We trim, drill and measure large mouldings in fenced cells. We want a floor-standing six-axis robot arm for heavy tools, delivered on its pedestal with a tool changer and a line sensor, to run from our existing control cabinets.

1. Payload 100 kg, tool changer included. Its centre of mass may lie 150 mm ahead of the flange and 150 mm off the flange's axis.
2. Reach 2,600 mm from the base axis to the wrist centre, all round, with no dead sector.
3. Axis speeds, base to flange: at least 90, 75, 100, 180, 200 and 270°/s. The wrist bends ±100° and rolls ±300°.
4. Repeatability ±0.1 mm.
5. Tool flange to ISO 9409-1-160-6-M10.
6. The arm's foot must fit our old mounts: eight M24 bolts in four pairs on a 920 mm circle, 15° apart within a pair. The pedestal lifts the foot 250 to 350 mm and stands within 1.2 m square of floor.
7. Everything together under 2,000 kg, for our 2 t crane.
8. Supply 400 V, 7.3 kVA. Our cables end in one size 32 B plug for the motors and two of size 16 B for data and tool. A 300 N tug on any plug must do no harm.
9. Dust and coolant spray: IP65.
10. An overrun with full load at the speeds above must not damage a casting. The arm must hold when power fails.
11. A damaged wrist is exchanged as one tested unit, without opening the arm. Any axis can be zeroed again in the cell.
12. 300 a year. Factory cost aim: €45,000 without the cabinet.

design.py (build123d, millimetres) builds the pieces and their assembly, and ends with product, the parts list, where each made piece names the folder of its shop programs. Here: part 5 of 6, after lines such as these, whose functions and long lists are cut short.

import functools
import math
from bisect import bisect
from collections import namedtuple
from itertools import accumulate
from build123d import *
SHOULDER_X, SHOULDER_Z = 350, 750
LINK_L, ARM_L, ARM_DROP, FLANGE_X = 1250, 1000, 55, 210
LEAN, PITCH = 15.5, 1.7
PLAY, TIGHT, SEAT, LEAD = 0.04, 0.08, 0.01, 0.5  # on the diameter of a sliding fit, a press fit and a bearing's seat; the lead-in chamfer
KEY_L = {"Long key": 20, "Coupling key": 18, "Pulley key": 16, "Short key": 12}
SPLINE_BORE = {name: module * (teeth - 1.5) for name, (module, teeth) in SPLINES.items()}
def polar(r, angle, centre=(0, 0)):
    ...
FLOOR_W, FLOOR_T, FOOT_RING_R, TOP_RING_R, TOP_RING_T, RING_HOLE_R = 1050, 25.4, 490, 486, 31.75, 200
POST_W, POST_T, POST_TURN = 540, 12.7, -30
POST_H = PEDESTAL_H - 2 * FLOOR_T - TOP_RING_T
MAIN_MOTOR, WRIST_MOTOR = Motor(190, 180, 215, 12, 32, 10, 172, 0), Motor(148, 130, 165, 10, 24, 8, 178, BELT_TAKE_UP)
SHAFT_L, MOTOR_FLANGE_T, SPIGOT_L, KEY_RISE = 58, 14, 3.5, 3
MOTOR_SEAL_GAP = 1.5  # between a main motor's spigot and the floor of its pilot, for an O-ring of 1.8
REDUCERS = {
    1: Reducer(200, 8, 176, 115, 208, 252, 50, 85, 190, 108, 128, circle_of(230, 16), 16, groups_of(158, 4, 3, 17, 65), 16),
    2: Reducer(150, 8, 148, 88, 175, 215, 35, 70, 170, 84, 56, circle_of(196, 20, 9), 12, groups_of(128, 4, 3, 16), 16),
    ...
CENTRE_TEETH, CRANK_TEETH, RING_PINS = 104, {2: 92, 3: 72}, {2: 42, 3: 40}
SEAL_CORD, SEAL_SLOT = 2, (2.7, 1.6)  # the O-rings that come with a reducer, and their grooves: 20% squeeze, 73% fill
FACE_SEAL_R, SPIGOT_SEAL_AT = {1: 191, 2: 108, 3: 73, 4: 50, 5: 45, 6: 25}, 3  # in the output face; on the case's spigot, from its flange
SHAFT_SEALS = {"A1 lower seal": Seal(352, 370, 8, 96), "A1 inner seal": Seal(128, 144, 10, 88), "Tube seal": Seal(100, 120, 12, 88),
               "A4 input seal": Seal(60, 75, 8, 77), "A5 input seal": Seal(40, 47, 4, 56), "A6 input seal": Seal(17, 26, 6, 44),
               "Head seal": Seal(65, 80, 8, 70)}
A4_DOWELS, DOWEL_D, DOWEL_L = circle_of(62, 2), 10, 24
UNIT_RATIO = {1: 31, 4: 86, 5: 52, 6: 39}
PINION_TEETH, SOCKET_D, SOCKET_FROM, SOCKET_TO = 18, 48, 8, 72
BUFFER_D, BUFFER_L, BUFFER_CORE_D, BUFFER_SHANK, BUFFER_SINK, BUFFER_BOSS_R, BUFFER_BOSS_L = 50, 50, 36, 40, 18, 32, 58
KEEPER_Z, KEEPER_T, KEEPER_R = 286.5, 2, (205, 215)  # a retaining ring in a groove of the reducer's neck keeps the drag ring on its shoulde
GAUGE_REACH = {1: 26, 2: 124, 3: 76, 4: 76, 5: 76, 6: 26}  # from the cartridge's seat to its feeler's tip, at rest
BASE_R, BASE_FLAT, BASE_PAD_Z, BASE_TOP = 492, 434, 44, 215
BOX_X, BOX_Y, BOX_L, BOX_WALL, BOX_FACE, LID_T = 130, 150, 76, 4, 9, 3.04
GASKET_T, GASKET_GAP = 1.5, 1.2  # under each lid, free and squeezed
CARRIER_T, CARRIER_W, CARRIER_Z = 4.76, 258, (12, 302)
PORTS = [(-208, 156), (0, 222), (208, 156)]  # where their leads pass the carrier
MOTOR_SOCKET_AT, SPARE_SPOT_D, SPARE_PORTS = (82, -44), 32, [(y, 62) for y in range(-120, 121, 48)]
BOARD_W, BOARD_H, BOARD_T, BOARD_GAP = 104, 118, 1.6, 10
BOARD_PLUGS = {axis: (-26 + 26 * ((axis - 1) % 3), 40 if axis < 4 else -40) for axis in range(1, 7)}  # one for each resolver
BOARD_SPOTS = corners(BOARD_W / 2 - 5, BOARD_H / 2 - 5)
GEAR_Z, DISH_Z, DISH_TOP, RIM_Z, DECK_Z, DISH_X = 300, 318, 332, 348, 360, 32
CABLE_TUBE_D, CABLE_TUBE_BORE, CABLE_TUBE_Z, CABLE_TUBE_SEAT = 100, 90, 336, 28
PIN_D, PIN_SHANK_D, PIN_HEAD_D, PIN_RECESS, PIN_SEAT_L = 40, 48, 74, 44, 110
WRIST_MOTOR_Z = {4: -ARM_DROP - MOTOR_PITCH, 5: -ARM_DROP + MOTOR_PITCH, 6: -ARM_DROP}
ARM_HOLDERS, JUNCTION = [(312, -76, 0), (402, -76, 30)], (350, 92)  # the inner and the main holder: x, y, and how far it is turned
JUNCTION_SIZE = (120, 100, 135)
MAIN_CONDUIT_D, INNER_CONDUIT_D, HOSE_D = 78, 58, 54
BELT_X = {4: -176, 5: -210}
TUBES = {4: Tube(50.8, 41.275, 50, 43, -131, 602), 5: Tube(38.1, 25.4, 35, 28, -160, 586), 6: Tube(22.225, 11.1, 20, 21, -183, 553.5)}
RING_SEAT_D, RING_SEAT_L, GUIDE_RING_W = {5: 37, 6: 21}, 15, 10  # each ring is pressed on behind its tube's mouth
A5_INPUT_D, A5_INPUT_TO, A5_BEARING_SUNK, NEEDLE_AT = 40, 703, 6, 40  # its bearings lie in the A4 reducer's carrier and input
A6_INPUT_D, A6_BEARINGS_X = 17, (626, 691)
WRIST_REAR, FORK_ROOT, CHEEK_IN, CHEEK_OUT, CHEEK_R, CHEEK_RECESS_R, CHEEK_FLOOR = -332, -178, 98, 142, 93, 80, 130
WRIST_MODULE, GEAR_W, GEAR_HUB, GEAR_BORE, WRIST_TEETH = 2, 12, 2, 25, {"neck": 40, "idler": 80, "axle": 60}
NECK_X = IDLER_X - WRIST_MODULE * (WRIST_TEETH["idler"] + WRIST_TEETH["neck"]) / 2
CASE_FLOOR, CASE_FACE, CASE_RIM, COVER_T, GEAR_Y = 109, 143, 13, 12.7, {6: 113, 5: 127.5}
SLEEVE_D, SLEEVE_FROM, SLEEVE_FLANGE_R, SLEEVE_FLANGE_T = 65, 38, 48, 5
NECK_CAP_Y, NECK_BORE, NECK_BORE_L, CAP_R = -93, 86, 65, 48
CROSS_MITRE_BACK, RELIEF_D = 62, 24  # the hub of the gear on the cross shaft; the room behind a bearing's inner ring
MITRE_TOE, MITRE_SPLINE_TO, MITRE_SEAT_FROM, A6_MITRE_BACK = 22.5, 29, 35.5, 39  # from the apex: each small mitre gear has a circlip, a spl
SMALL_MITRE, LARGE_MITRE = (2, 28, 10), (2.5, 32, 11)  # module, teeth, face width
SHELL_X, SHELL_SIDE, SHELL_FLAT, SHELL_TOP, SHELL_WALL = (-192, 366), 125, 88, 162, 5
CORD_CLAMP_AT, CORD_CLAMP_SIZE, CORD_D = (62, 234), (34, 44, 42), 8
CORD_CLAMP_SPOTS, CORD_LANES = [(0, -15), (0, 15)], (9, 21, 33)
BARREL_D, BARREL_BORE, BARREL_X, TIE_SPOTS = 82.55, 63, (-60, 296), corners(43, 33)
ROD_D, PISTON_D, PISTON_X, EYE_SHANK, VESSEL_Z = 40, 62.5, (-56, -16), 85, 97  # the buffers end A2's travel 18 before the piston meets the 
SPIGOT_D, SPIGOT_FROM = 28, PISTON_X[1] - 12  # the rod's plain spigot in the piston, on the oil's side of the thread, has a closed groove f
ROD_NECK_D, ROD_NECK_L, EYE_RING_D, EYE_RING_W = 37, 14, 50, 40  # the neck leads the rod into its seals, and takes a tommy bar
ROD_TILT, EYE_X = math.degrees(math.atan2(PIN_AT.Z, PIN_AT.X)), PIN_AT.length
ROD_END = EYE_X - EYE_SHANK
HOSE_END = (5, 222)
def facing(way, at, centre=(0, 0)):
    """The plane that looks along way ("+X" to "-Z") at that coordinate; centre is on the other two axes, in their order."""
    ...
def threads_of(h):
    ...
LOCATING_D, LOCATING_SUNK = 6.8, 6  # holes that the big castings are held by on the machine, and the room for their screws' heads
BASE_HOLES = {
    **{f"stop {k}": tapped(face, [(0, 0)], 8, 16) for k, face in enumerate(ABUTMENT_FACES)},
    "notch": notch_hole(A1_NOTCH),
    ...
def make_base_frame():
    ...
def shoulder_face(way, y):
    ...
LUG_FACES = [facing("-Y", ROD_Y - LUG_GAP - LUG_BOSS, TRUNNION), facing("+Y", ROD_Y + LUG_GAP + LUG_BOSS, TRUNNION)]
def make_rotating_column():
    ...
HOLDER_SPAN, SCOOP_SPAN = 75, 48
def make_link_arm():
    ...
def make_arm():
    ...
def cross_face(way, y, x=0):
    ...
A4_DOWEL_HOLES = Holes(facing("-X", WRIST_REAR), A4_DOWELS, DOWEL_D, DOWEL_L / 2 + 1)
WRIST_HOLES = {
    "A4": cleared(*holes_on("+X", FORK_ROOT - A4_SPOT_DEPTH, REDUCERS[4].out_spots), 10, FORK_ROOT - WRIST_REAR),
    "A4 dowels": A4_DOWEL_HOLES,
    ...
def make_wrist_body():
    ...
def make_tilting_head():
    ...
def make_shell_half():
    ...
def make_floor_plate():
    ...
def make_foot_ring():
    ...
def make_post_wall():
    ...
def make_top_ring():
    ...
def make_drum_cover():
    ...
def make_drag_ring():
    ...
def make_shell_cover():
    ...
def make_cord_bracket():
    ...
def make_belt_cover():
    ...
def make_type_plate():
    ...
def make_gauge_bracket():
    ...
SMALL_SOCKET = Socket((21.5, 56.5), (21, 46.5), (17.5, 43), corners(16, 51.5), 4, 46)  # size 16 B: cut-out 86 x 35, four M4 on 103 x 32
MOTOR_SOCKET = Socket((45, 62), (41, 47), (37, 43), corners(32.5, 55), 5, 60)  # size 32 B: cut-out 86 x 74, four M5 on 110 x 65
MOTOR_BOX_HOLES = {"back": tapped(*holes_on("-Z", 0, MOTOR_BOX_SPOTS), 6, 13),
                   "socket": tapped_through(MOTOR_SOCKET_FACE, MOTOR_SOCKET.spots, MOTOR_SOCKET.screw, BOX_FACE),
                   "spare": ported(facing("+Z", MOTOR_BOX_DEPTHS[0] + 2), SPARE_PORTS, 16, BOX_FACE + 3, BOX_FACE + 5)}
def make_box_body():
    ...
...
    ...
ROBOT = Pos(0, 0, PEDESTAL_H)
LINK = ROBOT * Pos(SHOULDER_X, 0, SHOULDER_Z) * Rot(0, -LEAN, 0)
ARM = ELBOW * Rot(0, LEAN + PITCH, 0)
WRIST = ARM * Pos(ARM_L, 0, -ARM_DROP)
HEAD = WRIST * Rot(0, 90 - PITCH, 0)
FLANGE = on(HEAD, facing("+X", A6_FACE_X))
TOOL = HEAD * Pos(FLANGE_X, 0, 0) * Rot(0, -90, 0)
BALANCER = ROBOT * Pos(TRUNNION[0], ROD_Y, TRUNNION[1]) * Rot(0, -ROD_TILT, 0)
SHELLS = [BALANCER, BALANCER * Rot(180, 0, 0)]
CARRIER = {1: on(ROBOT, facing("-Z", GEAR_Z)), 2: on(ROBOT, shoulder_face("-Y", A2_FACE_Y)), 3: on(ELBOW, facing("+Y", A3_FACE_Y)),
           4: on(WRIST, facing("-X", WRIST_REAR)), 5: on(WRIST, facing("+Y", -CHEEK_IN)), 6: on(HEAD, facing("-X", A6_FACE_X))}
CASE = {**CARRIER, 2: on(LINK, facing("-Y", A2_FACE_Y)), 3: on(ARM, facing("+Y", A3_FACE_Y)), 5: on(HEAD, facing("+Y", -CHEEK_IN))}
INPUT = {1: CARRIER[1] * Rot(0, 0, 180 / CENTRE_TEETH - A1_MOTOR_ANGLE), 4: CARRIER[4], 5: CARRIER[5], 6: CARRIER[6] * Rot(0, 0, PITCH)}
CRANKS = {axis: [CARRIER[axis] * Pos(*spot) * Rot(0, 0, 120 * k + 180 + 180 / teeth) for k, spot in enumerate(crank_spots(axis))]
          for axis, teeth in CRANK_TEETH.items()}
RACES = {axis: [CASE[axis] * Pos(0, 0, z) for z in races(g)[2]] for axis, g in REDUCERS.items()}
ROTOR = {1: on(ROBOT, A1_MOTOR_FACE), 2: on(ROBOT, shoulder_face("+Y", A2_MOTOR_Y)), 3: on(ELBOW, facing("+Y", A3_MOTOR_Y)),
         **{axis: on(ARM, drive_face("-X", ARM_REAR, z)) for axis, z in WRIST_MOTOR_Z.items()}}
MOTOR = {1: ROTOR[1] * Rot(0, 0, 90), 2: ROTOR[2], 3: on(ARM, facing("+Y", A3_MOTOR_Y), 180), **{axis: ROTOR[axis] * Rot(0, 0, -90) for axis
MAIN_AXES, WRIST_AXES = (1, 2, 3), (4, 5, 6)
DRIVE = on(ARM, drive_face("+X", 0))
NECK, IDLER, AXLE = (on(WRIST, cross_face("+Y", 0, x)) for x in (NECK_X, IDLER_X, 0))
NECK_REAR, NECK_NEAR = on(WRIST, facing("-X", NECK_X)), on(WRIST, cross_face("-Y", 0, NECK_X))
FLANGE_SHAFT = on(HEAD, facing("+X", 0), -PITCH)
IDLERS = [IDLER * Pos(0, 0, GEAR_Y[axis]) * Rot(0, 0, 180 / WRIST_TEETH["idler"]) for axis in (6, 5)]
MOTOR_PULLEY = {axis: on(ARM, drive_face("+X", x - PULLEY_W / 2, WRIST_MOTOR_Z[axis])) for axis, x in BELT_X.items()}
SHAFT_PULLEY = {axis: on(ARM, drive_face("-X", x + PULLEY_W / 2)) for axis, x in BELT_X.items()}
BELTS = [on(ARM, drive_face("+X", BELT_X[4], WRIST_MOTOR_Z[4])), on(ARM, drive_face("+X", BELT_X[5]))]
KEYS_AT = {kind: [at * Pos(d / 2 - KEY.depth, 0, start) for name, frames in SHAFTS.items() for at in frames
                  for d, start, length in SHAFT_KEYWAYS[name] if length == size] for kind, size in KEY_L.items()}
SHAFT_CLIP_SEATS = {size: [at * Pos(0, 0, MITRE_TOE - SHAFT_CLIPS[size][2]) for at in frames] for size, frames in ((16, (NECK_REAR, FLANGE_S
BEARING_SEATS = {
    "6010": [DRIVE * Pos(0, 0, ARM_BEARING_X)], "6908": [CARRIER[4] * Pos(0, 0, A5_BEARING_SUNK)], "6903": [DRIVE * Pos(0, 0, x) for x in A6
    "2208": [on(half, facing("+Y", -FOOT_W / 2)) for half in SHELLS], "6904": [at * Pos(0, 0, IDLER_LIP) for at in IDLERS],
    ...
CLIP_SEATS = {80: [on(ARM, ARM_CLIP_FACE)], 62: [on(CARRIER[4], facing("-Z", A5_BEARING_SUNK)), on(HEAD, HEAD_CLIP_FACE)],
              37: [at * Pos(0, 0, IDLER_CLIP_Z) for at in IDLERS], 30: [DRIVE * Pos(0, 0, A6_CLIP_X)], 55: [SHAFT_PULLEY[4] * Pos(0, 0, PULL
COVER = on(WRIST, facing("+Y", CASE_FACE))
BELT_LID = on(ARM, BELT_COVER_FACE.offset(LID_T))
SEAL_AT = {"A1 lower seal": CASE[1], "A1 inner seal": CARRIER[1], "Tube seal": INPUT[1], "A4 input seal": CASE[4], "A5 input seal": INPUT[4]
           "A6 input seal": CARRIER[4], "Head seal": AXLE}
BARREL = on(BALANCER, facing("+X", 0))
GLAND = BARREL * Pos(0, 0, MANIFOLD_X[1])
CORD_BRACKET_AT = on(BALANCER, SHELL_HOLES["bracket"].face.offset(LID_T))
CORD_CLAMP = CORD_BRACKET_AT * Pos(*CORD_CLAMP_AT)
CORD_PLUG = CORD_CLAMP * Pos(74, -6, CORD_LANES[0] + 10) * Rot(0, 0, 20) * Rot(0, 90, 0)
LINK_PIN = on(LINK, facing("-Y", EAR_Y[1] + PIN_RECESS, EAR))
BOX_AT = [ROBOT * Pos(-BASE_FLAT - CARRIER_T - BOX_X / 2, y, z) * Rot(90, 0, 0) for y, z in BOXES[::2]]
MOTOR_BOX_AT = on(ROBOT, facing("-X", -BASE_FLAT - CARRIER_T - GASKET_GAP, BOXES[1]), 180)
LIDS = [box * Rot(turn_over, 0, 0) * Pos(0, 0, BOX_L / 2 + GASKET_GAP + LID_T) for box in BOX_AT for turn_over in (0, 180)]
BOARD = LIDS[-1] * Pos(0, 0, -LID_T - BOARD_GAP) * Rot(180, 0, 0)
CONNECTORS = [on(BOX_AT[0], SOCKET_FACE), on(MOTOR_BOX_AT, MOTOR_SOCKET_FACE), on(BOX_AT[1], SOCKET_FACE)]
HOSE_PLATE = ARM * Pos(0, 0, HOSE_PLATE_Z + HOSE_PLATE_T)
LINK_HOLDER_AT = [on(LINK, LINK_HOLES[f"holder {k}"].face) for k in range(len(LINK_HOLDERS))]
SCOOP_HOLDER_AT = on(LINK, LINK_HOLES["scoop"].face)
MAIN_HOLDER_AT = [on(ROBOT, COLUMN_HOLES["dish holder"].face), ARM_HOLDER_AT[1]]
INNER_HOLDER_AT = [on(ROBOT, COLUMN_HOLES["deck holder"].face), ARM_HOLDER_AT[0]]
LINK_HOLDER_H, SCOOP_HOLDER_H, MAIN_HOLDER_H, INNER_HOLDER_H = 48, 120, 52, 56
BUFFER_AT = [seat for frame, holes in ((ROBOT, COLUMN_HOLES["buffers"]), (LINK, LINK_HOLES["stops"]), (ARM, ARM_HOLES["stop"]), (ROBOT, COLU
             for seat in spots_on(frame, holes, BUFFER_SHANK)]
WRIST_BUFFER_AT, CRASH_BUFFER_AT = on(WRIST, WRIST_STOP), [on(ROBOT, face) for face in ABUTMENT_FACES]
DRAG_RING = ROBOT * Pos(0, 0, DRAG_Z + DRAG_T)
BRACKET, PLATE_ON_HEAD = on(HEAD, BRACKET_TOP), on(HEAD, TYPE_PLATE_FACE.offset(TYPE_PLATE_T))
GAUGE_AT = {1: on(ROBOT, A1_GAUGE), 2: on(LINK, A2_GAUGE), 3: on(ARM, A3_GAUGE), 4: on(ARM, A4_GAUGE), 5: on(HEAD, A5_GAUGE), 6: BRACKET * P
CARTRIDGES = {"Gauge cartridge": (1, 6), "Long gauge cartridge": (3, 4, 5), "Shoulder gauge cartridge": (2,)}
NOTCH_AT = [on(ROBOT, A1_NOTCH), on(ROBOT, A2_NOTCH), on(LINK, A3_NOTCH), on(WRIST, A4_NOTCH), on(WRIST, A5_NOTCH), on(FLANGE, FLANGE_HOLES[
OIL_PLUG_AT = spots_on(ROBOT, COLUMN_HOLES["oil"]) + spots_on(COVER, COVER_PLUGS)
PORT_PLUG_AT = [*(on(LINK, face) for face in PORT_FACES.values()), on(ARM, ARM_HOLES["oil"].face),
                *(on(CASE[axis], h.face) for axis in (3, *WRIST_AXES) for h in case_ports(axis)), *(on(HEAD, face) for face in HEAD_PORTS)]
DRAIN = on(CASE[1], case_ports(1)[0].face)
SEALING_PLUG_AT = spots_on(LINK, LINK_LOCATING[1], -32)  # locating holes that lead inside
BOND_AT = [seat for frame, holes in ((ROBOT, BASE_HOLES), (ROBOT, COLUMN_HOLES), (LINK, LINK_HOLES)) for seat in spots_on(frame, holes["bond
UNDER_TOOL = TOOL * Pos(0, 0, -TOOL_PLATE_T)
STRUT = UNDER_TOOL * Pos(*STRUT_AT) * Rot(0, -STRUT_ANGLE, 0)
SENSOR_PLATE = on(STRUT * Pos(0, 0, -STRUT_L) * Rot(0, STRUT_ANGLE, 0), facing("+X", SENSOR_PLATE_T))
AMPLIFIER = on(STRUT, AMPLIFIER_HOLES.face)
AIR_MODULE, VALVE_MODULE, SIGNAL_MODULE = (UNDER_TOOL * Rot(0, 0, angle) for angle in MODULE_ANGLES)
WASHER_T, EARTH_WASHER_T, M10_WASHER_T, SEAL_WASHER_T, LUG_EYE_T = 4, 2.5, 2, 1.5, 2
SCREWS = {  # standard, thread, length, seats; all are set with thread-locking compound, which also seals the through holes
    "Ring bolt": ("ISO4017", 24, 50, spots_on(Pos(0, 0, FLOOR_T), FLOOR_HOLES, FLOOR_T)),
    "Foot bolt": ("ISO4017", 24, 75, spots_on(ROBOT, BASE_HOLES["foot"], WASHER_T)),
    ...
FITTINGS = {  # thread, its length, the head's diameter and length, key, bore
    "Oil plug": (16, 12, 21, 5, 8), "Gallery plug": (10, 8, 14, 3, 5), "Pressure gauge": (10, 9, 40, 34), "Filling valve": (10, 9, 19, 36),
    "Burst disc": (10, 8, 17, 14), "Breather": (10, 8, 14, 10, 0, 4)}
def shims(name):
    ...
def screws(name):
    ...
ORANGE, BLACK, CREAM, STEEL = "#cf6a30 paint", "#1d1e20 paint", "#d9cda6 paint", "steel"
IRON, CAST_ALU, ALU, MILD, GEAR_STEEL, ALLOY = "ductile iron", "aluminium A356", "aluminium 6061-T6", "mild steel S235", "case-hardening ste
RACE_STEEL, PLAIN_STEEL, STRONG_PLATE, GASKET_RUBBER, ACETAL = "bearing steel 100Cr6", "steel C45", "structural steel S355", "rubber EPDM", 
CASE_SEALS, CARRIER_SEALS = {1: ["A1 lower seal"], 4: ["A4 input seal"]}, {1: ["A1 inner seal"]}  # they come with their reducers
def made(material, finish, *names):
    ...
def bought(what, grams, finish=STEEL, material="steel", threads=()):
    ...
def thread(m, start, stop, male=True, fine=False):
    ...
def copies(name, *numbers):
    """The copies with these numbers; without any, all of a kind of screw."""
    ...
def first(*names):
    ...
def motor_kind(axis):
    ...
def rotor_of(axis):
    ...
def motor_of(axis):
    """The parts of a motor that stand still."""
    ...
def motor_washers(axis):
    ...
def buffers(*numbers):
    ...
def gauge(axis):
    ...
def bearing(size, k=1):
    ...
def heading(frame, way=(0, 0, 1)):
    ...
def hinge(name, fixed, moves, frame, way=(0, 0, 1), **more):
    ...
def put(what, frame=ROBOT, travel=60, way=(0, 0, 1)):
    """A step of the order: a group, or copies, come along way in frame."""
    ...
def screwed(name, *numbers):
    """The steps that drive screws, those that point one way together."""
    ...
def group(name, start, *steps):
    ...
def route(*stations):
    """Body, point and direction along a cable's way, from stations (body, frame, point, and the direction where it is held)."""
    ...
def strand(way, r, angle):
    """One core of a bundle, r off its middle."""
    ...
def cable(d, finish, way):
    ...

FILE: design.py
# ---------------------------------------------------------------- the ways of the cables

UP, DOWN, RIGHT, LEFT, FAR, NEAR = (0, 0, 1), (0, 0, -1), (1, 0, 0), (-1, 0, 0), (0, 1, 0), (0, -1, 0)
POWER_D, SIGNAL_D, AIR_D, EARTH_D = {"Main": 14, "Wrist": 11}, 6, 10, 6  # screened servo cable with a brake pair: 4 x 2.5 mm2 and 4 x 1.5 mm2
PORT_X, WINDOW_X = -BASE_FLAT - CARRIER_T, -333


def through_base(box, lane):
    """From a box's port, down the window, in a slack loop under the reducer and up its tube."""
    (y, z), (tube_x, tube_y) = PORTS[box], lane
    side = y / 5
    reach = [("frame", ROBOT, (-392, 0.82 * y, z + 18)), ("frame", ROBOT, (WINDOW_X - 14, 0.35 * y, 204))] if y else [("frame", ROBOT, (-392, y, z), RIGHT)]
    return [("frame", ROBOT, (PORT_X - 20, y, z), RIGHT), ("frame", ROBOT, (PORT_X + 8, y, z), RIGHT), *reach, ("frame", ROBOT, (WINDOW_X, side, 140), DOWN),
            ("frame", ROBOT, (-250, side, 40), RIGHT),
            ("frame", ROBOT, (-100, side, 40), RIGHT), ("column", ROBOT, (tube_x, tube_y, 160), UP), ("column", ROBOT, (tube_x, tube_y, DECK_Z + 12), UP)]


INNER_WAY = [("column", INNER_HOLDER_AT[0], (0, 24, INNER_HOLDER_H), NEAR), ("column", INNER_HOLDER_AT[0], (0, -24, INNER_HOLDER_H), NEAR),
             ("column", ROBOT, (240, -335, 500)),
             ("link", LINK, (0, -310, 0), UP), ("link", LINK, (0, -295, 500), UP), ("link", SCOOP_HOLDER_AT, (0, -24, SCOOP_HOLDER_H), FAR),
             ("link", SCOOP_HOLDER_AT, (0, 24, SCOOP_HOLDER_H), FAR),
             ("arm", ARM, (195, -440, 15), (1, 0, -0.1)), ("arm", ARM, (340, -295, 65), (0, 1, 0.5)),
             *(("arm", INNER_HOLDER_AT[1], (0, y, INNER_HOLDER_H), FAR) for y in (-24, 24))]
MAIN_WAY = [("column", ROBOT, (150, 300, 385), RIGHT), ("column", ROBOT, (350, 205, 385)), ("column", MAIN_HOLDER_AT[0], (0, 0, MAIN_HOLDER_H), NEAR),
            ("column", ROBOT, (412, -230, 445)),
            ("link", LINK, (20, -452, 0)), *(("link", at, (0, 0, LINK_HOLDER_H), FAR) for at in LINK_HOLDER_AT),
            ("arm", ARM, (175, -575, -35), (1, -0.35, -0.1)), ("arm", ARM, (420, -350, 50), (0.15, 1, 0.55)), ("arm", MAIN_HOLDER_AT[1], (0, 0, MAIN_HOLDER_H), FAR),
            ("arm", HOSE_PLATE * Pos(*JUNCTION), (14, -JUNCTION_SIZE[1] / 2, MAIN_HOLDER_H), FAR)]
SLEEVE_WAY = [("arm", ARM, tuple(HOSE_LOOP @ 1), tuple(HOSE_LOOP % 1)), ("flange", TOOL, (-82, 236, -227), (0.6, 0, 0.8)),
              ("flange", UNDER_TOOL * Pos(*HOSE_END), (0, 0, -40), UP)]
HOSE_WAY = [("arm", on(ARM, HOSE_FLANGE), (0, 0, 0), UP), *(("arm", ARM, tuple(joint)) for joint in HOSE_JOINTS[1:-1]), *SLEEVE_WAY]
# A spare lead for the mastering gauge hangs coiled in the clamp on the counterbalance
CORD_COIL = [(-52, -14, 6), (-100, -58, 34), (-68, -76, 66), (6, -60, 52), (42, -18, 22)]
CORD_WAY = [("cylinder", CORD_PLUG, (0, 0, 0), DOWN)]
for lane in CORD_LANES:
    CORD_WAY += [("cylinder", CORD_CLAMP, (side * CORD_CLAMP_SIZE[0] / 2, 0, lane), LEFT) for side in (1, -1)]
    CORD_WAY += [("cylinder", CORD_CLAMP, (x, y, lane + out)) for x, y, out in CORD_COIL if lane != CORD_LANES[-1]]


def to_motor(axis, socket):
    """From the top of the cable tube, or from the inner conduit's end, to one of a motor's sockets."""
    x, body = SOCKET_SPOT[socket], "column" if axis < 3 else "arm"
    length = (MAIN_MOTOR if axis in MAIN_AXES else WRIST_MOTOR).length + 15
    if axis == 1:
        way = [(ROBOT, (-0.5 * x - 14, 18, 500)), (MOTOR[axis], (x, 116, length - 26))]
    elif axis == 2:
        way = [(ROBOT, (30, 50 + x / 5, 452)), (ROBOT, (110, 66 + x / 4, 472), RIGHT), (ROBOT, (290, 76 + x / 4, 550)), (ROBOT, (SHOULDER_X + x, 170, 612))]
    elif axis == 3:
        way = [(ARM, (262, 4 - x / 8, 150)), (ARM, (195 - x / 4, 70, 160)), (ARM, (60 - x, 240, 165))]
    else:
        lane, z = 14 * (axis - 4) + x / 8, WRIST_MOTOR_Z[axis] - x
        way = [(ARM, (258, -4, 162 + lane / 2)), (ARM, (150, 45, 170 + lane)), (ARM, (-110, 125, 130 + lane)), (ARM, (-320, 140, 0.8 * z + 20))]
    return [*((body, *station) for station in way), (body, MOTOR[axis], (x, 66, length), NEAR), (body, MOTOR[axis], (x, 30, length), NEAR)]


def motor_lead(axis, socket):
    power, turn_to = socket == "power", 120 * axis + 60 * (axis in WRIST_AXES)  # thick and thin leads alternate round the bundle
    start = ("frame", CONNECTORS[1], (*polar(20, turn_to), -10), DOWN) if power else ("frame", BOARD, (*BOARD_PLUGS[axis], 9), UP)
    base = strand(route(*through_base(1 if power else 2, (-18, 0) if power else (18, 18))), 13 if power else 6.5, turn_to)
    conduit = [] if axis < 3 else strand(route(("column", ROBOT, (52, -52, 452)), *INNER_WAY), 16, 90 * axis + 45 * power)
    tail = route(*to_motor(axis, socket))
    return cable(POWER_D[motor_kind(axis)[0]] if power else SIGNAL_D, "black rubber", route(start) + base + conduit + tail)


def tool_lead(d, finish, angle):
    start = route(("frame", CONNECTORS[0], (*polar(8, angle), -10), DOWN))
    way = route(*through_base(0, (18, -18)), *(("column", ROBOT, spot) for spot in ((-30, -5, 450), (-120, -8, 440), (-222, 80, 400), (-222, 235, 385),
            (-50, 330, 385))), *MAIN_WAY)
    return [cable(d, finish, start + strand(way, 7, angle)), cable(d, finish, strand(route(*HOSE_WAY), 4.5, angle))]


EARTH_WAYS = [  # from the motor connector to the base frame, on to the column, and on to the link arm
    [("frame", CONNECTORS[1], (0, 0, -10), DOWN), *through_base(1, (0, 0))[:2], ("frame", ROBOT, (-385, 25, 218)), ("frame", BOND_AT[0], (0, -12, 4), FAR)],
    [("frame", BOND_AT[0], (4, -12, 4), NEAR), ("frame", ROBOT, (WINDOW_X, 30, 178)), *through_base(1, (-12, 29))[3:], ("column", ROBOT, (5, -20, 440)),
     ("column", BOND_AT[1], (0, 12, 4), NEAR)],
    # The last one runs in the inner conduit and branches off behind its holder at the elbow.
    [("column", BOND_AT[1], (7, 12, 4), FAR), ("column", ROBOT, (85, -70, 385)), *INNER_WAY[:7], ("link", LINK, (45, -232, 1262)),
     ("link", BOND_AT[2], (0, -12, 4), FAR)]]


if __name__ == "__main__":
    post_wall, box_body, box_lid, lid_gasket, shell_half = make_post_wall(), make_box_body(), make_box_lid(), make_lid_gasket(), make_shell_half()
    sleeve, hollow_shaft, cross_shaft = make_bearing_sleeve(), make_splined_shaft("Hollow shaft"), make_splined_shaft("Cross shaft")
    neck_gear, idler_gear, axle_gear = (make_wrist_gear(kind) for kind in WRIST_TEETH)
    belt, accumulator, trunnion_pin = make_belt(), make_accumulator(), make_pivot_pin("Trunnion pin")
    buffer, buffer_core, crash_buffer, notch = make_buffer(), make_buffer_core(), make_crash_buffer(), make_notch()
    assembly = Compound(children=[
        Pos(0, 0, FLOOR_T) * make_floor_plate(),  # Floor plate-1
        Pos(0, 0, 2 * FLOOR_T) * make_foot_ring(),  # Foot ring-1
        *[on(Rot(0, 0, POST_TURN + 90 * k), facing("-Y", -POST_W / 2, (-POST_T / 2, 2 * FLOOR_T + POST_H / 2))) * post_wall for k in range(4)],  # Post wall
        ROBOT * make_top_ring(),  # Top ring-1
        ROBOT * make_base_frame(),  # Base frame-1
        *[at * make_ring(25, 44, 0, WASHER_T) for at in spots_on(ROBOT, BASE_HOLES["foot"])],  # Foot washer
        spots_on(ROBOT, BASE_HOLES["earth"])[0] * make_ring(13, 24, 0, EARTH_WASHER_T),  # Earth washer-1
        *[at * make_ring(8.4, 16, 0, LUG_EYE_T) for at in BOND_AT],  # Earth lug
        *[at * make_ring(16.7, 24, -SEAL_WASHER_T, 0) for at in SCREWS["A1 carrier screw"][3]],  # Seal washer
        ROBOT * make_drum_cover(),  # Drum cover-1
        ROBOT * make_box_carrier(),  # Box carrier-1
        *[at * box_body for at in BOX_AT],  # Box body
        MOTOR_BOX_AT * make_motor_box_body(),  # Motor box body-1
        MOTOR_BOX_AT * Pos(0, 0, (GASKET_T - GASKET_GAP) / 2) * make_motor_box_gasket(),  # Motor box gasket-1
        *[at * make_fitting(16, 8, 24, 9, 8) for at in spots_on(MOTOR_BOX_AT, MOTOR_BOX_HOLES["spare"])],  # Blanking plug
        *[at * box_lid for at in LIDS[:-1]],  # Box lid

        *[at * Pos(0, 0, (GASKET_T - GASKET_GAP) / 2 - LID_T) * lid_gasket for at in LIDS],  # Lid gasket
        LIDS[-1] * make_board_lid(),  # Board lid-1
        *[BOARD * Pos(*spot, -BOARD_GAP) * make_hex_sleeve(5.5, 3, BOARD_GAP) for spot in BOARD_SPOTS],  # Board spacer
        BOARD * make_resolver_board(),  # Resolver board-1
        CONNECTORS[0] * make_connector(SMALL_SOCKET),  # Tool connector-1
        CONNECTORS[1] * make_motor_connector(),  # Motor connector-1
        CONNECTORS[2] * make_connector(SMALL_SOCKET),  # Data connector-1
        *[on(ROBOT, facing("+X", -BASE_FLAT, spot)) * make_grommet(SMALL_SOCKET.port) for spot in PORTS[::2]],  # Port grommet
        on(ROBOT, facing("+X", -BASE_FLAT, PORTS[1])) * make_grommet(MOTOR_SOCKET.port),  # Motor grommet-1
        DRAG_RING * make_drag_ring(),  # Drag ring-1
        ROBOT * Pos(0, 0, KEEPER_Z) * make_drag_ring_keeper(),  # Drag ring circlip-1
        DRAIN * make_drain_pipe(),  # Drain pipe-1
        ROBOT * Pos(0, 0, CABLE_TUBE_Z + CABLE_TUBE_SEAT) * make_grommet(CABLE_TUBE_BORE),  # Tube grommet-1
        ROBOT * make_rotating_column(),  # Rotating column-1
        ROBOT * Pos(0, 0, CABLE_TUBE_Z) * make_turned("Cable tube"),  # Cable tube-1
        ROBOT * Pos(DISH_X, 0, DISH_Z) * make_guard_plate(),  # Guard plate-1
        on(ROBOT, shoulder_face("-Y", 0)) * make_guard_band(),  # Guard band-1
        LINK * make_link_arm(),  # Link arm-1
        ARM * make_arm(),  # Arm-1
        BELT_LID * make_belt_cover(),  # Belt cover-1
        WRIST * make_wrist_body(),  # Wrist body-1
        COVER * make_gear_cover(),  # Gear cover-1
        *[at * make_ring(0, 5, 0, 12) for at in spots_on(WRIST, WRIST_HOLES["pins"], -6)],  # Cover dowel
        *[at * make_ring(0, DOWEL_D, 0, DOWEL_L) for at in spots_on(WRIST, A4_DOWEL_HOLES, -DOWEL_L / 2)],  # Wrist dowel
        *[at * Pos(0, 0, -M10_WASHER_T) * make_ring(10.5, 20, 0, M10_WASHER_T) for at in SCREWS["A4 carrier screw"][3]],  # Wrist washer
        *[at * Pos(0, 0, -M10_WASHER_T) * make_ring(10.5, 20, 0, M10_WASHER_T) for at in SCREWS["Wrist motor screw"][3]],  # Motor washer
        NECK_NEAR * Pos(0, 0, -NECK_CAP_Y) * make_turned("Neck cap"),  # Neck cap-1
        on(WRIST, cross_face("-Y", -CHEEK_FLOOR)) * make_turned("Cheek cap"),  # Cheek cap-1
        HEAD * make_tilting_head(),  # Tilting head-1
        BRACKET * make_gauge_bracket(),  # Gauge bracket-1
        PLATE_ON_HEAD * make_type_plate(),  # Type plate-1
        FLANGE * make_tool_flange(),  # Tool flange-1
        CASE[1] * make_reducer_case(1),  # A1 reducer case-1
        CARRIER[1] * make_reducer_carrier(1),  # A1 reducer carrier-1
        *[at * make_main_bearing(1) for at in RACES[1]],  # A1 main bearing
        CASE[1] * make_lip_seal(1),  # A1 lip seal-1
        CASE[1] * Pos(0, 0, REDUCERS[1].flange_to + SPIGOT_SEAL_AT) * make_spigot_seal(1),  # A1 spigot seal-1
        CARRIER[1] * Pos(0, 0, SEAL_SLOT[1] / 2) * make_face_seal(1),  # A1 face seal-1
        INPUT[1] * make_reducer_input(1),  # A1 reducer input-1
        CASE[2] * make_reducer_case(2),  # A2 reducer case-1
        CARRIER[2] * make_reducer_carrier(2),  # A2 reducer carrier-1
        *[at * make_main_bearing(2) for at in RACES[2]],  # A2 main bearing
        CASE[2] * make_lip_seal(2),  # A2 lip seal-1
        CASE[2] * Pos(0, 0, REDUCERS[2].flange_to + SPIGOT_SEAL_AT) * make_spigot_seal(2),  # A2 spigot seal-1
        CARRIER[2] * Pos(0, 0, SEAL_SLOT[1] / 2) * make_face_seal(2),  # A2 face seal-1
        *[at * make_crank(2) for at in CRANKS[2]],  # A2 crank
        CASE[3] * make_reducer_case(3),  # A3 reducer case-1
        CARRIER[3] * make_reducer_carrier(3),  # A3 reducer carrier-1
        *[at * make_main_bearing(3) for at in RACES[3]],  # A3 main bearing
        CASE[3] * make_lip_seal(3),  # A3 lip seal-1
        CASE[3] * Pos(0, 0, REDUCERS[3].flange_to + SPIGOT_SEAL_AT) * make_spigot_seal(3),  # A3 spigot seal-1
        CARRIER[3] * Pos(0, 0, SEAL_SLOT[1] / 2) * make_face_seal(3),  # A3 face seal-1
        *[at * make_crank(3) for at in CRANKS[3]],  # A3 crank
        CASE[4] * make_reducer_case(4),  # A4 reducer case-1
        CARRIER[4] * make_reducer_carrier(4),  # A4 reducer carrier-1
        *[at * make_main_bearing(4) for at in RACES[4]],  # A4 main bearing
        CASE[4] * make_lip_seal(4),  # A4 lip seal-1
        CASE[4] * Pos(0, 0, REDUCERS[4].flange_to + SPIGOT_SEAL_AT) * make_spigot_seal(4),  # A4 spigot seal-1
        CARRIER[4] * Pos(0, 0, SEAL_SLOT[1] / 2) * make_face_seal(4),  # A4 face seal-1
        INPUT[4] * make_reducer_input(4),  # A4 reducer input-1
        CASE[5] * make_reducer_case(5),  # A5 reducer case-1
        CARRIER[5] * make_reducer_carrier(5),  # A5 reducer carrier-1
        *[at * make_main_bearing(5) for at in RACES[5]],  # A5 main bearing
        CASE[5] * make_lip_seal(5),  # A5 lip seal-1
        CASE[5] * Pos(0, 0, REDUCERS[5].flange_to + SPIGOT_SEAL_AT) * make_spigot_seal(5),  # A5 spigot seal-1
        CARRIER[5] * Pos(0, 0, SEAL_SLOT[1] / 2) * make_face_seal(5),  # A5 face seal-1
        INPUT[5] * make_reducer_input(5),  # A5 reducer input-1
        CASE[6] * make_reducer_case(6),  # A6 reducer case-1
        CARRIER[6] * make_reducer_carrier(6),  # A6 reducer carrier-1
        *[at * make_main_bearing(6) for at in RACES[6]],  # A6 main bearing
        CASE[6] * make_lip_seal(6),  # A6 lip seal-1
        CASE[6] * Pos(0, 0, REDUCERS[6].flange_to + SPIGOT_SEAL_AT) * make_spigot_seal(6),  # A6 spigot seal-1
        CARRIER[6] * Pos(0, 0, SEAL_SLOT[1] / 2) * make_face_seal(6),  # A6 face seal-1
        INPUT[6] * make_reducer_input(6),  # A6 reducer input-1
        *[MOTOR[axis] * make_motor_housing(MAIN_MOTOR) for axis in MAIN_AXES],  # Main motor housing
        *[MOTOR[axis] * make_motor_stator(MAIN_MOTOR) for axis in MAIN_AXES],  # Main motor stator
        *[ROTOR[axis] * make_motor_rotor(MAIN_MOTOR) for axis in MAIN_AXES],  # Main motor rotor
        *[MOTOR[axis] * make_motor_brake(MAIN_MOTOR) for axis in MAIN_AXES],  # Main motor brake
        *[MOTOR[axis] * make_resolver(MAIN_MOTOR) for axis in MAIN_AXES],  # Main motor resolver
        *[MOTOR[axis] * Pos(0, 0, z) * make_motor_bearing(MAIN_MOTOR) for axis in MAIN_AXES for z in (2, MAIN_MOTOR.length - 20)],  # Main motor bearing
        *[MOTOR[axis] * make_motor_housing(WRIST_MOTOR) for axis in WRIST_AXES],  # Wrist motor housing
        *[MOTOR[axis] * make_motor_stator(WRIST_MOTOR) for axis in WRIST_AXES],  # Wrist motor stator
        *[ROTOR[axis] * make_motor_rotor(WRIST_MOTOR) for axis in WRIST_AXES],  # Wrist motor rotor
        *[MOTOR[axis] * make_motor_brake(WRIST_MOTOR) for axis in WRIST_AXES],  # Wrist motor brake
        *[MOTOR[axis] * make_resolver(WRIST_MOTOR) for axis in WRIST_AXES],  # Wrist motor resolver
        *[MOTOR[axis] * Pos(0, 0, z) * make_motor_bearing(WRIST_MOTOR) for axis in WRIST_AXES for z in (2, WRIST_MOTOR.length - 20)],  # Wrist motor bearing
        *[ROTOR[axis] * Pos(0, 0, -SPIGOT_L - MOTOR_SEAL_GAP / 2) * make_o_ring(176, 1.8) for axis in MAIN_AXES],  # Motor seal
        SEAL_AT["A1 lower seal"] * make_shaft_seal("A1 lower seal"),  # A1 lower seal-1
        SEAL_AT["A1 inner seal"] * make_shaft_seal("A1 inner seal"),  # A1 inner seal-1
        SEAL_AT["Tube seal"] * make_shaft_seal("Tube seal"),  # Tube seal-1
        SEAL_AT["A4 input seal"] * make_shaft_seal("A4 input seal"),  # A4 input seal-1
        SEAL_AT["A5 input seal"] * make_shaft_seal("A5 input seal"),  # A5 input seal-1
        SEAL_AT["A6 input seal"] * make_shaft_seal("A6 input seal"),  # A6 input seal-1
        SEAL_AT["Head seal"] * make_shaft_seal("Head seal"),  # Head seal-1
        ROTOR[1] * make_pinion(1),  # A1 pinion-1
        ROTOR[2] * make_pinion(2),  # A2 pinion-1
        ROTOR[3] * make_pinion(3),  # A3 pinion-1
        MOTOR_PULLEY[4] * make_pulley("A4 motor pulley"),  # A4 motor pulley-1
        MOTOR_PULLEY[5] * make_pulley("A5 motor pulley"),  # A5 motor pulley-1
        SHAFT_PULLEY[4] * make_pulley("A4 shaft pulley"),  # A4 shaft pulley-1
        SHAFT_PULLEY[5] * make_pulley("A5 shaft pulley"),  # A5 shaft pulley-1
        *[at * belt for at in BELTS],  # Belt
        DRIVE * make_coupling(),  # Coupling-1
        DRIVE * make_turned("Shaft guide"),  # Shaft guide-1
        DRIVE * make_splined_shaft("A4 shaft"),  # A4 shaft-1
        DRIVE * make_socket_shaft(5),  # A5 shaft-1
        DRIVE * make_socket_shaft(6),  # A6 shaft-1
        DRIVE * make_splined_shaft("A5 input shaft"),  # A5 input shaft-1
        DRIVE * make_splined_shaft("A6 input shaft"),  # A6 input shaft-1
        DRIVE * Pos(0, 0, TUBES[5].end - RING_SEAT_L) * make_turned("A5 guide ring"),  # A5 guide ring-1
        DRIVE * Pos(0, 0, TUBES[6].end - RING_SEAT_L) * make_turned("A6 guide ring"),  # A6 guide ring-1
        INPUT[4] * Pos(0, 0, NEEDLE_AT) * make_ring(A5_INPUT_D + 0.08, 47, 0, 16),  # Front needle bearing-1
        NECK_REAR * make_mitre_gear(LARGE_MITRE, A5_INPUT_D, NECK_X - WRIST_REAR, True),  # A5 shaft mitre gear-1
        NECK_NEAR * make_mitre_gear(LARGE_MITRE, SPLINE_BORE["small"], CROSS_MITRE_BACK, False, "small"),  # Cross shaft mitre gear-1
        *[at * make_mitre_gear(SMALL_MITRE, A6_INPUT_D, A6_MITRE_BACK, True, "A6 mitre") for at in (NECK_REAR, FLANGE_SHAFT)],  # A6 mitre gear
        *[at * make_mitre_gear(SMALL_MITRE, GEAR_BORE, SLEEVE_FROM, False, "hollow mitre") for at in (NECK, AXLE)],  # Hollow shaft mitre gear
        *[at * sleeve for at in (NECK, AXLE)],  # Bearing sleeve
        *[at * hollow_shaft for at in (NECK, AXLE)],  # Hollow shaft
        *[at * cross_shaft for at in (NECK, AXLE)],  # Cross shaft
        *[NECK * Pos(0, 0, y) * neck_gear for y in GEAR_Y.values()],  # Neck gear
        *[at * idler_gear for at in IDLERS],  # Idler gear
        *[AXLE * Pos(0, 0, y) * axle_gear for y in GEAR_Y.values()],  # Axle gear
        IDLER * make_turned("Idler pin"),  # Idler pin-1
        *shims("A5 shaft shim"),  # A5 shaft shim
        *shims("Cross shaft shim"),  # Cross shaft shim
        *shims("Flange shaft shim"),  # Flange shaft shim
        *shims("A6 shaft shim"),  # A6 shaft shim
        *shims("Axle shaft shim"),  # Axle shaft shim
        *shims("Idler spacer"),  # Idler spacer
        *[at * make_circlip(80) for at in CLIP_SEATS[80]],  # Circlip 80
        *[at * make_circlip(62) for at in CLIP_SEATS[62]],  # Circlip 62
        *[at * make_circlip(37) for at in CLIP_SEATS[37]],  # Circlip 37
        *[at * make_circlip(30) for at in CLIP_SEATS[30]],  # Circlip 30
        *[at * make_circlip(55) for at in CLIP_SEATS[55]],  # Circlip 55
        *[at * make_shaft_clip(16) for at in SHAFT_CLIP_SEATS[16]],  # Shaft circlip 16
        *[at * make_shaft_clip(24) for at in SHAFT_CLIP_SEATS[24]],  # Shaft circlip 24
        FLANGE_SHAFT * make_splined_shaft("Flange shaft"),  # Flange shaft-1
        *[at * make_key(KEY_L["Long key"]) for at in KEYS_AT["Long key"]],  # Long key
        *[at * make_key(KEY_L["Coupling key"]) for at in KEYS_AT["Coupling key"]],  # Coupling key
        *[at * make_key(KEY_L["Pulley key"]) for at in KEYS_AT["Pulley key"]],  # Pulley key
        *[at * make_key(KEY_L["Short key"]) for at in KEYS_AT["Short key"]],  # Short key
        *[at * make_inner_ring("6907") for at in BEARING_SEATS["6907"]],  # Bearing 6907 inner ring
        *[at * make_outer_ring("6907") for at in BEARING_SEATS["6907"]],  # Bearing 6907 outer ring
        *[at * make_inner_ring("6904") for at in BEARING_SEATS["6904"]],  # Bearing 6904 inner ring
        *[at * make_outer_ring("6904") for at in BEARING_SEATS["6904"]],  # Bearing 6904 outer ring
        *[at * make_inner_ring("6902") for at in BEARING_SEATS["6902"]],  # Bearing 6902 inner ring
        *[at * make_outer_ring("6902") for at in BEARING_SEATS["6902"]],  # Bearing 6902 outer ring
        *[at * make_inner_ring("6006") for at in BEARING_SEATS["6006"]],  # Bearing 6006 inner ring
        *[at * make_outer_ring("6006") for at in BEARING_SEATS["6006"]],  # Bearing 6006 outer ring
        *[at * make_inner_ring("6001") for at in BEARING_SEATS["6001"]],  # Bearing 6001 inner ring
        *[at * make_outer_ring("6001") for at in BEARING_SEATS["6001"]],  # Bearing 6001 outer ring
        *[at * make_inner_ring("6903") for at in BEARING_SEATS["6903"]],  # Bearing 6903 inner ring
        *[at * make_outer_ring("6903") for at in BEARING_SEATS["6903"]],  # Bearing 6903 outer ring
        *[at * make_inner_ring("6908") for at in BEARING_SEATS["6908"]],  # Bearing 6908 inner ring
        *[at * make_outer_ring("6908") for at in BEARING_SEATS["6908"]],  # Bearing 6908 outer ring
        *[at * make_inner_ring("2208") for at in BEARING_SEATS["2208"]],  # Bearing 2208 inner ring
        *[at * make_outer_ring("2208") for at in BEARING_SEATS["2208"]],  # Bearing 2208 outer ring
        *[at * make_inner_ring("6010") for at in BEARING_SEATS["6010"]],  # Bearing 6010 inner ring
        *[at * make_outer_ring("6010") for at in BEARING_SEATS["6010"]],  # Bearing 6010 outer ring
        *[at * make_inner_ring("6206") for at in BEARING_SEATS["6206"]],  # Bearing 6206 inner ring
        *[at * make_outer_ring("6206") for at in BEARING_SEATS["6206"]],  # Bearing 6206 outer ring
        *[at * make_inner_ring("6913") for at in BEARING_SEATS["6913"]],  # Bearing 6913 inner ring
        *[at * make_outer_ring("6913") for at in BEARING_SEATS["6913"]],  # Bearing 6913 outer ring
        BALANCER * make_cylinder_foot(),  # Cylinder foot-1
        BARREL * make_turned("Barrel"),  # Barrel-1
        BALANCER * make_cylinder_head(),  # Cylinder head-1
        BARREL * make_piston(),  # Piston-1
        BARREL * make_piston_rod(),  # Piston rod-1
        GLAND * make_rod_gland(),  # Rod gland-1
        GLAND * make_rod_boot(),  # Rod boot-1
        BALANCER * Pos(EYE_X, 0, 0) * make_rod_eye(),  # Rod eye-1
        LINK_PIN * make_ring(PIN_D, EYE_RING_D, -LINK_SHANK - EYE_RING_W, -LINK_SHANK),  # Rod eye ring-1
        BARREL * Pos(0, 0, PISTON_MIDDLE) * make_ring(PISTON_GROOVE[0] - 0.4, BARREL_BORE + 1, -2, 2),  # Piston seal-1
        *[BARREL * Pos(0, 0, low) * make_ring(d, BARREL_BORE - PLAY, 0.1, GUIDE_W - 0.1) for d, low, _ in GUIDE_GROOVES],  # Guide band
        GLAND * make_rod_seal(),  # Rod seal-1
        GLAND * make_rod_wiper(),  # Rod wiper-1
        GLAND * Pos(0, 0, sum(GLAND_OUTER_GROOVE[1:]) / 2) * make_o_ring(50.5, 3),  # Gland seal-1
        BARREL * Pos(0, 0, sum(SPIGOT_GROOVE[1:]) / 2) * make_o_ring(23, 3),  # Thread seal-1
        BARREL * Pos(0, 0, BARREL_X[1] + SEAL_GROOVE[2] / 2) * make_o_ring(69, 3),  # Barrel seal-1
        *[at * accumulator for at in spots_on(BALANCER, MANIFOLD_HOLES["vessels"])],  # Accumulator
        spots_on(BALANCER, MANIFOLD_HOLES["gauge"])[1] * make_fitting(*FITTINGS["Pressure gauge"]),  # Pressure gauge-1
        spots_on(BALANCER, MANIFOLD_HOLES["gauge"])[0] * make_fitting(*FITTINGS["Filling valve"]),  # Filling valve-1
        on(BALANCER, MANIFOLD_HOLES["+Z"].face) * make_fitting(*FITTINGS["Gallery plug"]),  # Gallery plug-1
        on(BALANCER, MANIFOLD_HOLES["-Z"].face) * make_fitting(*FITTINGS["Burst disc"]),  # Burst disc-1
        on(BALANCER, FOOT_HOLES["vent"].face) * make_fitting(*FITTINGS["Breather"]),  # Breather-1
        *[at * shell_half for at in SHELLS],  # Shell half
        on(BALANCER, facing("-X", SHELL_X[0] - LID_T)) * make_shell_cover(),  # Shell cover-1
        CORD_BRACKET_AT * make_cord_bracket(),  # Cord bracket-1
        CORD_CLAMP * make_cord_clamp(),  # Cord clamp-1
        CORD_PLUG * make_cord_plug(),  # Cord plug-1
        *[on(ROBOT, face) * trunnion_pin for face in LUG_FACES],  # Trunnion pin
        LINK_PIN * make_pivot_pin("Link pin"),  # Link pin-1
        *[at * buffer for at in BUFFER_AT],  # Buffer
        *[at * buffer_core for at in BUFFER_AT],  # Buffer core
        WRIST_BUFFER_AT * make_buffer(),  # Wrist buffer-1
        WRIST_BUFFER_AT * make_wrist_buffer_core(),  # Wrist buffer core-1
        *[at * crash_buffer for at in CRASH_BUFFER_AT],  # Crash buffer
        *[GAUGE_AT[axis] * make_gauge_cartridge(GAUGE_REACH[axis]) for axis in CARTRIDGES["Gauge cartridge"]],  # Gauge cartridge
        *[GAUGE_AT[axis] * make_gauge_cartridge(GAUGE_REACH[axis]) for axis in CARTRIDGES["Long gauge cartridge"]],  # Long gauge cartridge
        *[GAUGE_AT[axis] * make_gauge_cartridge(GAUGE_REACH[axis]) for axis in CARTRIDGES["Shoulder gauge cartridge"]],  # Shoulder gauge cartridge
        *[at * notch for at in NOTCH_AT],  # Notch
        *[at * make_fitting(*FITTINGS["Oil plug"]) for at in OIL_PLUG_AT],  # Oil plug
        *[at * make_screw("ISO4026", 10, 8) for at in PORT_PLUG_AT],  # Port plug
        *[at * make_ring(0, LOCATING_D + 1.4, 0, 8) for at in SEALING_PLUG_AT],  # Sealing plug
        *[at * make_conduit_holder(MAIN_CONDUIT_D, LINK_HOLDER_H, HOLDER_SPAN) for at in LINK_HOLDER_AT],  # Link holder
        SCOOP_HOLDER_AT * make_conduit_holder(INNER_CONDUIT_D, SCOOP_HOLDER_H, SCOOP_SPAN),  # Scoop holder-1
        *[at * make_conduit_holder(MAIN_CONDUIT_D, MAIN_HOLDER_H) for at in MAIN_HOLDER_AT],  # Main holder
        *[at * make_conduit_holder(INNER_CONDUIT_D, INNER_HOLDER_H) for at in INNER_HOLDER_AT],  # Inner holder
        HOSE_PLATE * make_hose_plate(),  # Hose plate-1
        HOSE_PLATE * Pos(*JUNCTION) * make_junction_box(),  # Junction box-1
        TOOL * make_tool_plate(),  # Tool plate-1
        UNDER_TOOL * Pos(*TOOL_PIN.spots[0], -10) * make_ring(0, 10, 0, 30),  # Tool dowel-1
        UNDER_TOOL * make_tool_changer(),  # Tool changer-1
        AIR_MODULE * make_air_module(),  # Air module-1
        VALVE_MODULE * make_valve_module(),  # Valve module-1
        SIGNAL_MODULE * make_signal_module(),  # Signal module-1
        AMPLIFIER * make_amplifier(),  # Sensor amplifier-1
        ARM * make_segmented_hose(),  # Segmented hose-1
        UNDER_TOOL * Pos(*HOSE_END) * make_hose_end(),  # Hose end-1
        STRUT * make_sensor_strut(),  # Sensor strut-1
        SENSOR_PLATE * make_sensor_plate(),  # Sensor plate-1
        SENSOR_PLATE * make_sensor(),  # Sensor-1
        *screws("Ring bolt"),  # Ring bolt
        *screws("Foot bolt"),  # Foot bolt
        *screws("A1 case screw"),  # A1 case screw
        *screws("A1 carrier screw"),  # A1 carrier screw
        *screws("A2 case screw"),  # A2 case screw
        *screws("A2 carrier screw"),  # A2 carrier screw
        *screws("A3 case screw"),  # A3 case screw
        *screws("A3 carrier screw"),  # A3 carrier screw
        *screws("A4 case screw"),  # A4 case screw
        *screws("A4 carrier screw"),  # A4 carrier screw
        *screws("A5 case screw"),  # A5 case screw
        *screws("A5 carrier screw"),  # A5 carrier screw
        *screws("A6 case screw"),  # A6 case screw
        *screws("A6 carrier screw"),  # A6 carrier screw
        *screws("Main motor screw"),  # Main motor screw
        *screws("Wrist motor screw"),  # Wrist motor screw
        *screws("Belt cover screw"),  # Belt cover screw
        *screws("Bracket screw"),  # Bracket screw
        *screws("Type plate screw"),  # Type plate screw
        *screws("Sleeve screw"),  # Sleeve screw
        *screws("Cover screw"),  # Cover screw
        *screws("Tie bolt"),  # Tie bolt
        *screws("Pin screw"),  # Pin screw
        *screws("Earth bolt"),  # Earth bolt
        *screws("Earth screw"),  # Earth screw
        *screws("Seam screw"),  # Seam screw
        *screws("Shell screw"),  # Shell screw
        *screws("Shell cover screw"),  # Shell cover screw
        *screws("Drum screw"),  # Drum screw
        *screws("Guard screw"),  # Guard screw
        *screws("Band screw"),  # Band screw
        *screws("Carrier screw"),  # Carrier screw
        *screws("Box screw"),  # Box screw
        *screws("Motor box screw"),  # Motor box screw
        *screws("Cord bracket screw"),  # Cord bracket screw
        *screws("Cord clamp screw"),  # Cord clamp screw
        *screws("Amplifier screw"),  # Amplifier screw
        *screws("Lid screw"),  # Lid screw
        *screws("Connector screw"),  # Connector screw
        *screws("Small connector screw"),  # Small connector screw
        *screws("Board screw"),  # Board screw
        *screws("Buffer screw"),  # Buffer screw
        *screws("Wrist buffer screw"),  # Wrist buffer screw
        *screws("Crash buffer screw"),  # Crash buffer screw
        *screws("Link holder screw"),  # Link holder screw
        *screws("Holder screw"),  # Holder screw
        *screws("Hose plate screw"),  # Hose plate screw
        *screws("Junction screw"),  # Junction screw
        *screws("Tool screw"),  # Tool screw
        *screws("Module screw"),  # Module screw
        *screws("Hose flange screw"),  # Hose flange screw
        *screws("Hose end screw"),  # Hose end screw
        *screws("Sensor screw"),  # Sensor screw
    ])

    MOTORS = {  # what each is sold as, and the grams of its housing, stator, rotor, brake, resolver and one bearing
        "Main": ("AC servomotor 400 V 8.2 kW 26 Nm 3000 rpm with 24 V brake and resolver", (7000, 9000, 6000, 3400, 200, 200)),
        "Wrist": ("AC servomotor 400 V 3.4 kW 11 Nm 3000 rpm with 24 V brake and resolver", (3000, 4200, 2800, 1400, 200, 200))}
    REDUCER_GRAMS = {1: (38000, 66000, 7000, 1900), 2: (27000, 38000, 2000, 1500), 3: (13000, 21000, 1000, 900), 4: (4500, 8000, 600, 450),
                     5: (3300, 6400, 130, 250), 6: (3800, 3200, 170, 180)}  # case, carrier, input or crank, bearing

    RATIO = {1: UNIT_RATIO[1] * CENTRE_TEETH / PINION_TEETH, 2: RING_PINS[2] * CRANK_TEETH[2] / PINION_TEETH,
             3: RING_PINS[3] * CRANK_TEETH[3] / PINION_TEETH + 1,
             4: UNIT_RATIO[4], **{axis: UNIT_RATIO[axis] * WRIST_TEETH["axle"] / WRIST_TEETH["neck"] for axis in (5, 6)}}
    RANGES = {1: (-185, 185), 2: (-146, 0), 3: (-122, 148), 4: (-350, 350), 5: (-120, 120), 6: (-350, 350)}
    POSE = {1: 0, 2: -90 - LEAN, 3: 90 + LEAN + PITCH, 4: 0, 5: 90 - PITCH, 6: 0}
    SPEEDS = {1: 101, 2: 83, 3: 112, 4: 209, 5: 227, 6: 308}
    MOTOR_NM, EFFICIENCY, OVERLOAD = {"Main": 26, "Wrist": 11}, 0.85, 2.5

    def seal_grams(name):
        shaft, outside, width, _ = SHAFT_SEALS[name]
        return round(0.0012 * width * (outside ** 2 - shaft ** 2))

    def reducer_pieces(axis):
        what = f"cycloidal reducer {2 * REDUCERS[axis].flange_r} mm, ratio {UNIT_RATIO.get(axis) or round(RATIO[axis])}"
        case, carrier, inner, race = REDUCER_GRAMS[axis]
        ports = [each for h in case_ports(axis) for each in threads_of(h)]
        return {f"A{axis} reducer case": bought(what, case, ORANGE, threads=ports), f"A{axis} main bearing": bought(what, race),
                **{f"A{axis} {kind} seal": bought(what, grams, "black rubber", "rubber FKM") for kind, grams in (("lip", 60), ("spigot", 4), ("face", 3))},
                **{name: bought(what, seal_grams(name), "black rubber", "rubber FKM") for name in CASE_SEALS.get(axis, []) + CARRIER_SEALS.get(axis, [])},
                f"A{axis} reducer carrier": bought(what, carrier, ORANGE, threads=threads_of(carrier_holes(axis)) if axis > 1 else ()),
                f"A{axis} crank" if axis in CRANK_TEETH else f"A{axis} reducer input": bought(what, inner)}

    def axis_joint(axis, fixed, moves, frame, way):
        return hinge(f"A{axis}", fixed, moves, frame, way, range=[end - POSE[axis] for end in RANGES[axis]])

    def spindle(name, fixed, frame):
        return hinge(name, fixed, name, frame)

    def mesh(follows, drive, ratio, driven, driver, **more):
        return {"follows": follows, "drive": drive, "ratio": ratio, "between": [driven, driver], **more}

    def motor_steps(axis, *on_shaft):
        """A motor gets what rides on its shaft, then goes in, over its seal, and is screwed on.
        One that drives a belt goes in 20 nearer to the shafts, so that its pulley enters the slack belt, and is then drawn back until the belt is taut."""
        kind, k = motor_kind(axis)
        motor, seal = [*motor_of(axis), rotor_of(axis)], [put(f"Motor seal-{axis}", ROTOR[axis], 260)] * (axis in MAIN_AXES)
        fitted = [group(f"A{axis} motor", motor, *(put(copy, ROTOR[axis], 70, DOWN) for copy in on_shaft))] if on_shaft else []
        fit, out = put(f"@A{axis} motor" if on_shaft else motor, ROTOR[axis], 420), Vector(heading(ROTOR[axis]))
        if axis in BELT_X:
            inward = Vector(heading(ARM)) * math.copysign(20, -ARM_DROP - WRIST_MOTOR_Z[axis])
            fit = {"put": fit["put"], "path": [list(out * (SPIGOT_L + 0.5)), list(inward), list(out * 120)]}
        washers = [put(motor_washers(axis), ROTOR[axis], 200)] if axis in WRIST_AXES else []
        return [*seal, *fitted, fit, *washers, *screwed(f"{kind} motor screw", *range(4 * k - 3, 4 * k + 1))]

    def buffer_steps(*numbers):
        return [*(put(buffers(k), BUFFER_AT[k - 1], BUFFER_SHANK + 10) for k in numbers), *screwed("Buffer screw", *numbers)]

    def gauge_steps(*axes):
        return [put(gauge(axis), GAUGE_AT[axis], GAUGE_REACH[axis]) for axis in axes]

    def notch_steps(*axes):
        return [put(f"Notch-{axis}", NOTCH_AT[axis - 1], 10) for axis in axes]

    def plug_steps(*numbers):
        return [put(f"Port plug-{k}", PORT_PLUG_AT[k - 1], 20) for k in numbers]

    def cartridge(k, name, frame):
        """A hollow shaft in its sleeve, with both bearings and its two gears."""
        return group(f"{name} cartridge", f"Hollow shaft-{k}", put(bearing("6006", 2 * k), frame), put(f"Bearing sleeve-{k}", frame, 130, DOWN),
                     put(bearing("6006", 2 * k - 1), frame, 60, DOWN),
                     put(f"Hollow shaft mitre gear-{k}", frame, 40, DOWN), put(f"Shaft circlip 24-{k}", frame, 20, DOWN), put(f"Short key-{k}", frame, 20, RIGHT))

    def from_the_side(name, places, lift):
        """Bolts and washers under an overhang come in from the side."""
        return [{"put": [f"{name}-{k + 1}"], "path": [[0, 0, lift], [at.position.X, at.position.Y, 0]]} for k, at in enumerate(places)]

    def behind_the_wrist(*numbers):
        """The screws of the A4 reducer's case come in from outside, along the wrist's neck."""
        way_in = lambda at: list(Vector(heading(at)) * (SCREWS["A4 case screw"][2] + 2))
        outward = lambda at: list((at.position - (DRIVE * Pos(0, 0, (DRIVE.inverse() * at).position.Z)).position) * 1.5)
        return [{"put": [f"A4 case screw-{k}"], "path": [way_in(at), outward(at)]} for k, at in enumerate(SCREWS["A4 case screw"][3], 1) if k in numbers]

    CONDUIT, BUFFER = "#1b1b1c plastic", "polyurethane stop buffer 50 x 50 on a tempered steel core with a shank 36 x 40"
    WRIST_BUFFER = "polyurethane stop buffer 50 x 50 on a steel core"
    ROD_EYE = "rod end M24 with a sealed roller bearing, greased for life, 40 mm bore"
    SEAL_WASHERS = copies("Seal washer", *range(1, len(REDUCERS[1].out_spots) + 1))
    WRIST_WASHERS = copies("Wrist washer", *range(1, len(REDUCERS[4].out_spots) + 1))
    # The gear case overhangs four of the screws that hold the wrist to the arm: they go in before it, and A4 is turned to tighten them.
    OPEN_SCREWS, COVERED_SCREWS = ([k for k, (y, _) in enumerate(REDUCERS[4].case_spots, 1) if (y > 80) == covered] for covered in (False, True))
    BOX_CONNECTORS = first("Tool connector", "Motor connector", "Data connector")
    MODULES = ("Air module", "Valve module", "Signal module")
    BOX_GROMMETS = ["Port grommet-1", "Motor grommet-1", "Port grommet-2"]
    BLANKING_PLUGS = copies("Blanking plug", *range(1, len(SPARE_PORTS) + 1))

    product = {
        "name": "KUKA KR 100-2 HA six-axis robot on its pedestal",
        "yearly": 300,
        "pieces": {
            **made(MILD, CREAM, "Floor plate", "Foot ring", "Post wall", "Top ring"),
            **made(IRON, ORANGE, "Base frame", "Rotating column", "Link arm"),
            **made(CAST_ALU, ORANGE, "Arm", "Wrist body", "Tilting head"),
            **made(CAST_ALU, BLACK, "Shell half", "Motor box body"),
            **made(ALU, ORANGE, "Gear cover", "Neck cap", "Cheek cap"),
            **made("aluminium 6063-T6", BLACK, "Box body"),
            **made("aluminium 5052-H32", BLACK, "Box lid", "Board lid", "Shell cover"),
            **made("aluminium 5052-H32", ORANGE, "Belt cover"),
            **made(ALU, ORANGE, "Gauge bracket"),
            **made("aluminium 5052-H32", "aluminium", "Type plate"),
            **made(STRONG_PLATE, "zinc steel", "Drag ring"),
            **made(MILD, BLACK, "Drum cover", "Box carrier", "Guard band", "Hose plate", "Tool plate", "Sensor strut", "Sensor plate"),
            **made(MILD, "#8b8580 paint", "Guard plate"),
            **made(MILD, "zinc steel", "Cord bracket"),
            **made(MILD, STEEL, "Barrel"),
            **made(PLAIN_STEEL, STEEL, "Cable tube"),
            **made(ACETAL, "#e8e6df plastic", "Shaft guide"),
            **made(GEAR_STEEL, STEEL, "A1 pinion", "A2 pinion", "A3 pinion", "Neck gear", "Idler gear", "Axle gear"),
            **made(PLAIN_STEEL, "blackened steel", "A4 motor pulley", "A5 motor pulley", "A4 shaft pulley", "A5 shaft pulley"),
            **made(ALU, "aluminium", "Cylinder foot", "Cylinder head"),
            **made(GASKET_RUBBER, "black rubber", "Lid gasket", "Motor box gasket"),
            **made(RACE_STEEL, STEEL, "A5 input shaft"),
            **made(ALLOY, STEEL, "A4 shaft", "A5 shaft", "A6 shaft", "A6 input shaft", "Hollow shaft", "Cross shaft", "Flange shaft", "Idler pin", "Bearing sleeve"),
            **made(ALLOY, "blackened steel", "Tool flange", "Link pin", "Trunnion pin"),
            **made("phosphor bronze", "bronze", "Rod gland", "A5 guide ring", "A6 guide ring"),
            **made("FR4", "green plastic", "Resolver board"),
            "Piston": {**made("cast iron", "cast iron", "Piston")["Piston"], "threads": [thread(24, PISTON_X[0], SPIGOT_FROM, False)]},
            "Piston rod": {**made(ALLOY, "chrome", "Piston rod")["Piston rod"], "threads": [thread(24, PISTON_X[0] + 2, ROD_RELIEFS[0][1]),
                    thread(24, ROD_RELIEFS[1][2], ROD_END + 34)]},
            **{name: piece for axis in REDUCERS for name, piece in reducer_pieces(axis).items()},
            **{f"{kind} motor {part}": bought(what, g, BLACK if part == "housing" else "copper" if part == "stator" else STEEL)
               for kind, (what, grams) in MOTORS.items() for part, g in zip(("housing", "stator", "rotor", "brake", "resolver", "bearing"), grams)},
            **{f"Bearing {size} {race} ring": bought("sealed spherical roller bearing BS2-2208-2RS, 40 x 80 x 28" if size == "2208" else
                                                     f"sealed deep groove ball bearing {size}-{'2RZ, greased for life' if size == '6907' else '2RS'}",
                                                     round(share * 0.0047 * width * (outer ** 2 - d ** 2)))
               for size, (d, outer, width) in BEARINGS.items() for race, share in (("inner", 0.35), ("outer", 0.65))},
            **{name: {"bought": f"{standard} M{m}x{length}", "finish": ORANGE if name[1].isdigit() or name in ("Cover screw", "Belt cover screw") else "blackened steel"}
               for name, (standard, m, length, _) in SCREWS.items()},
            "Foot washer": {"bought": "ISO7089 M24", "finish": "blackened steel"},
            "Tool dowel": {"bought": "ISO2338 10x30"},
            "Cover dowel": {"bought": "ISO2338 5x12"},
            "Earth washer": {"bought": "ISO7089 M12", "finish": "blackened steel"},
            "Wrist dowel": {"bought": f"ISO2338 {DOWEL_D}x{DOWEL_L}"},
            "Wrist washer": {"bought": "ISO7089 M10"},
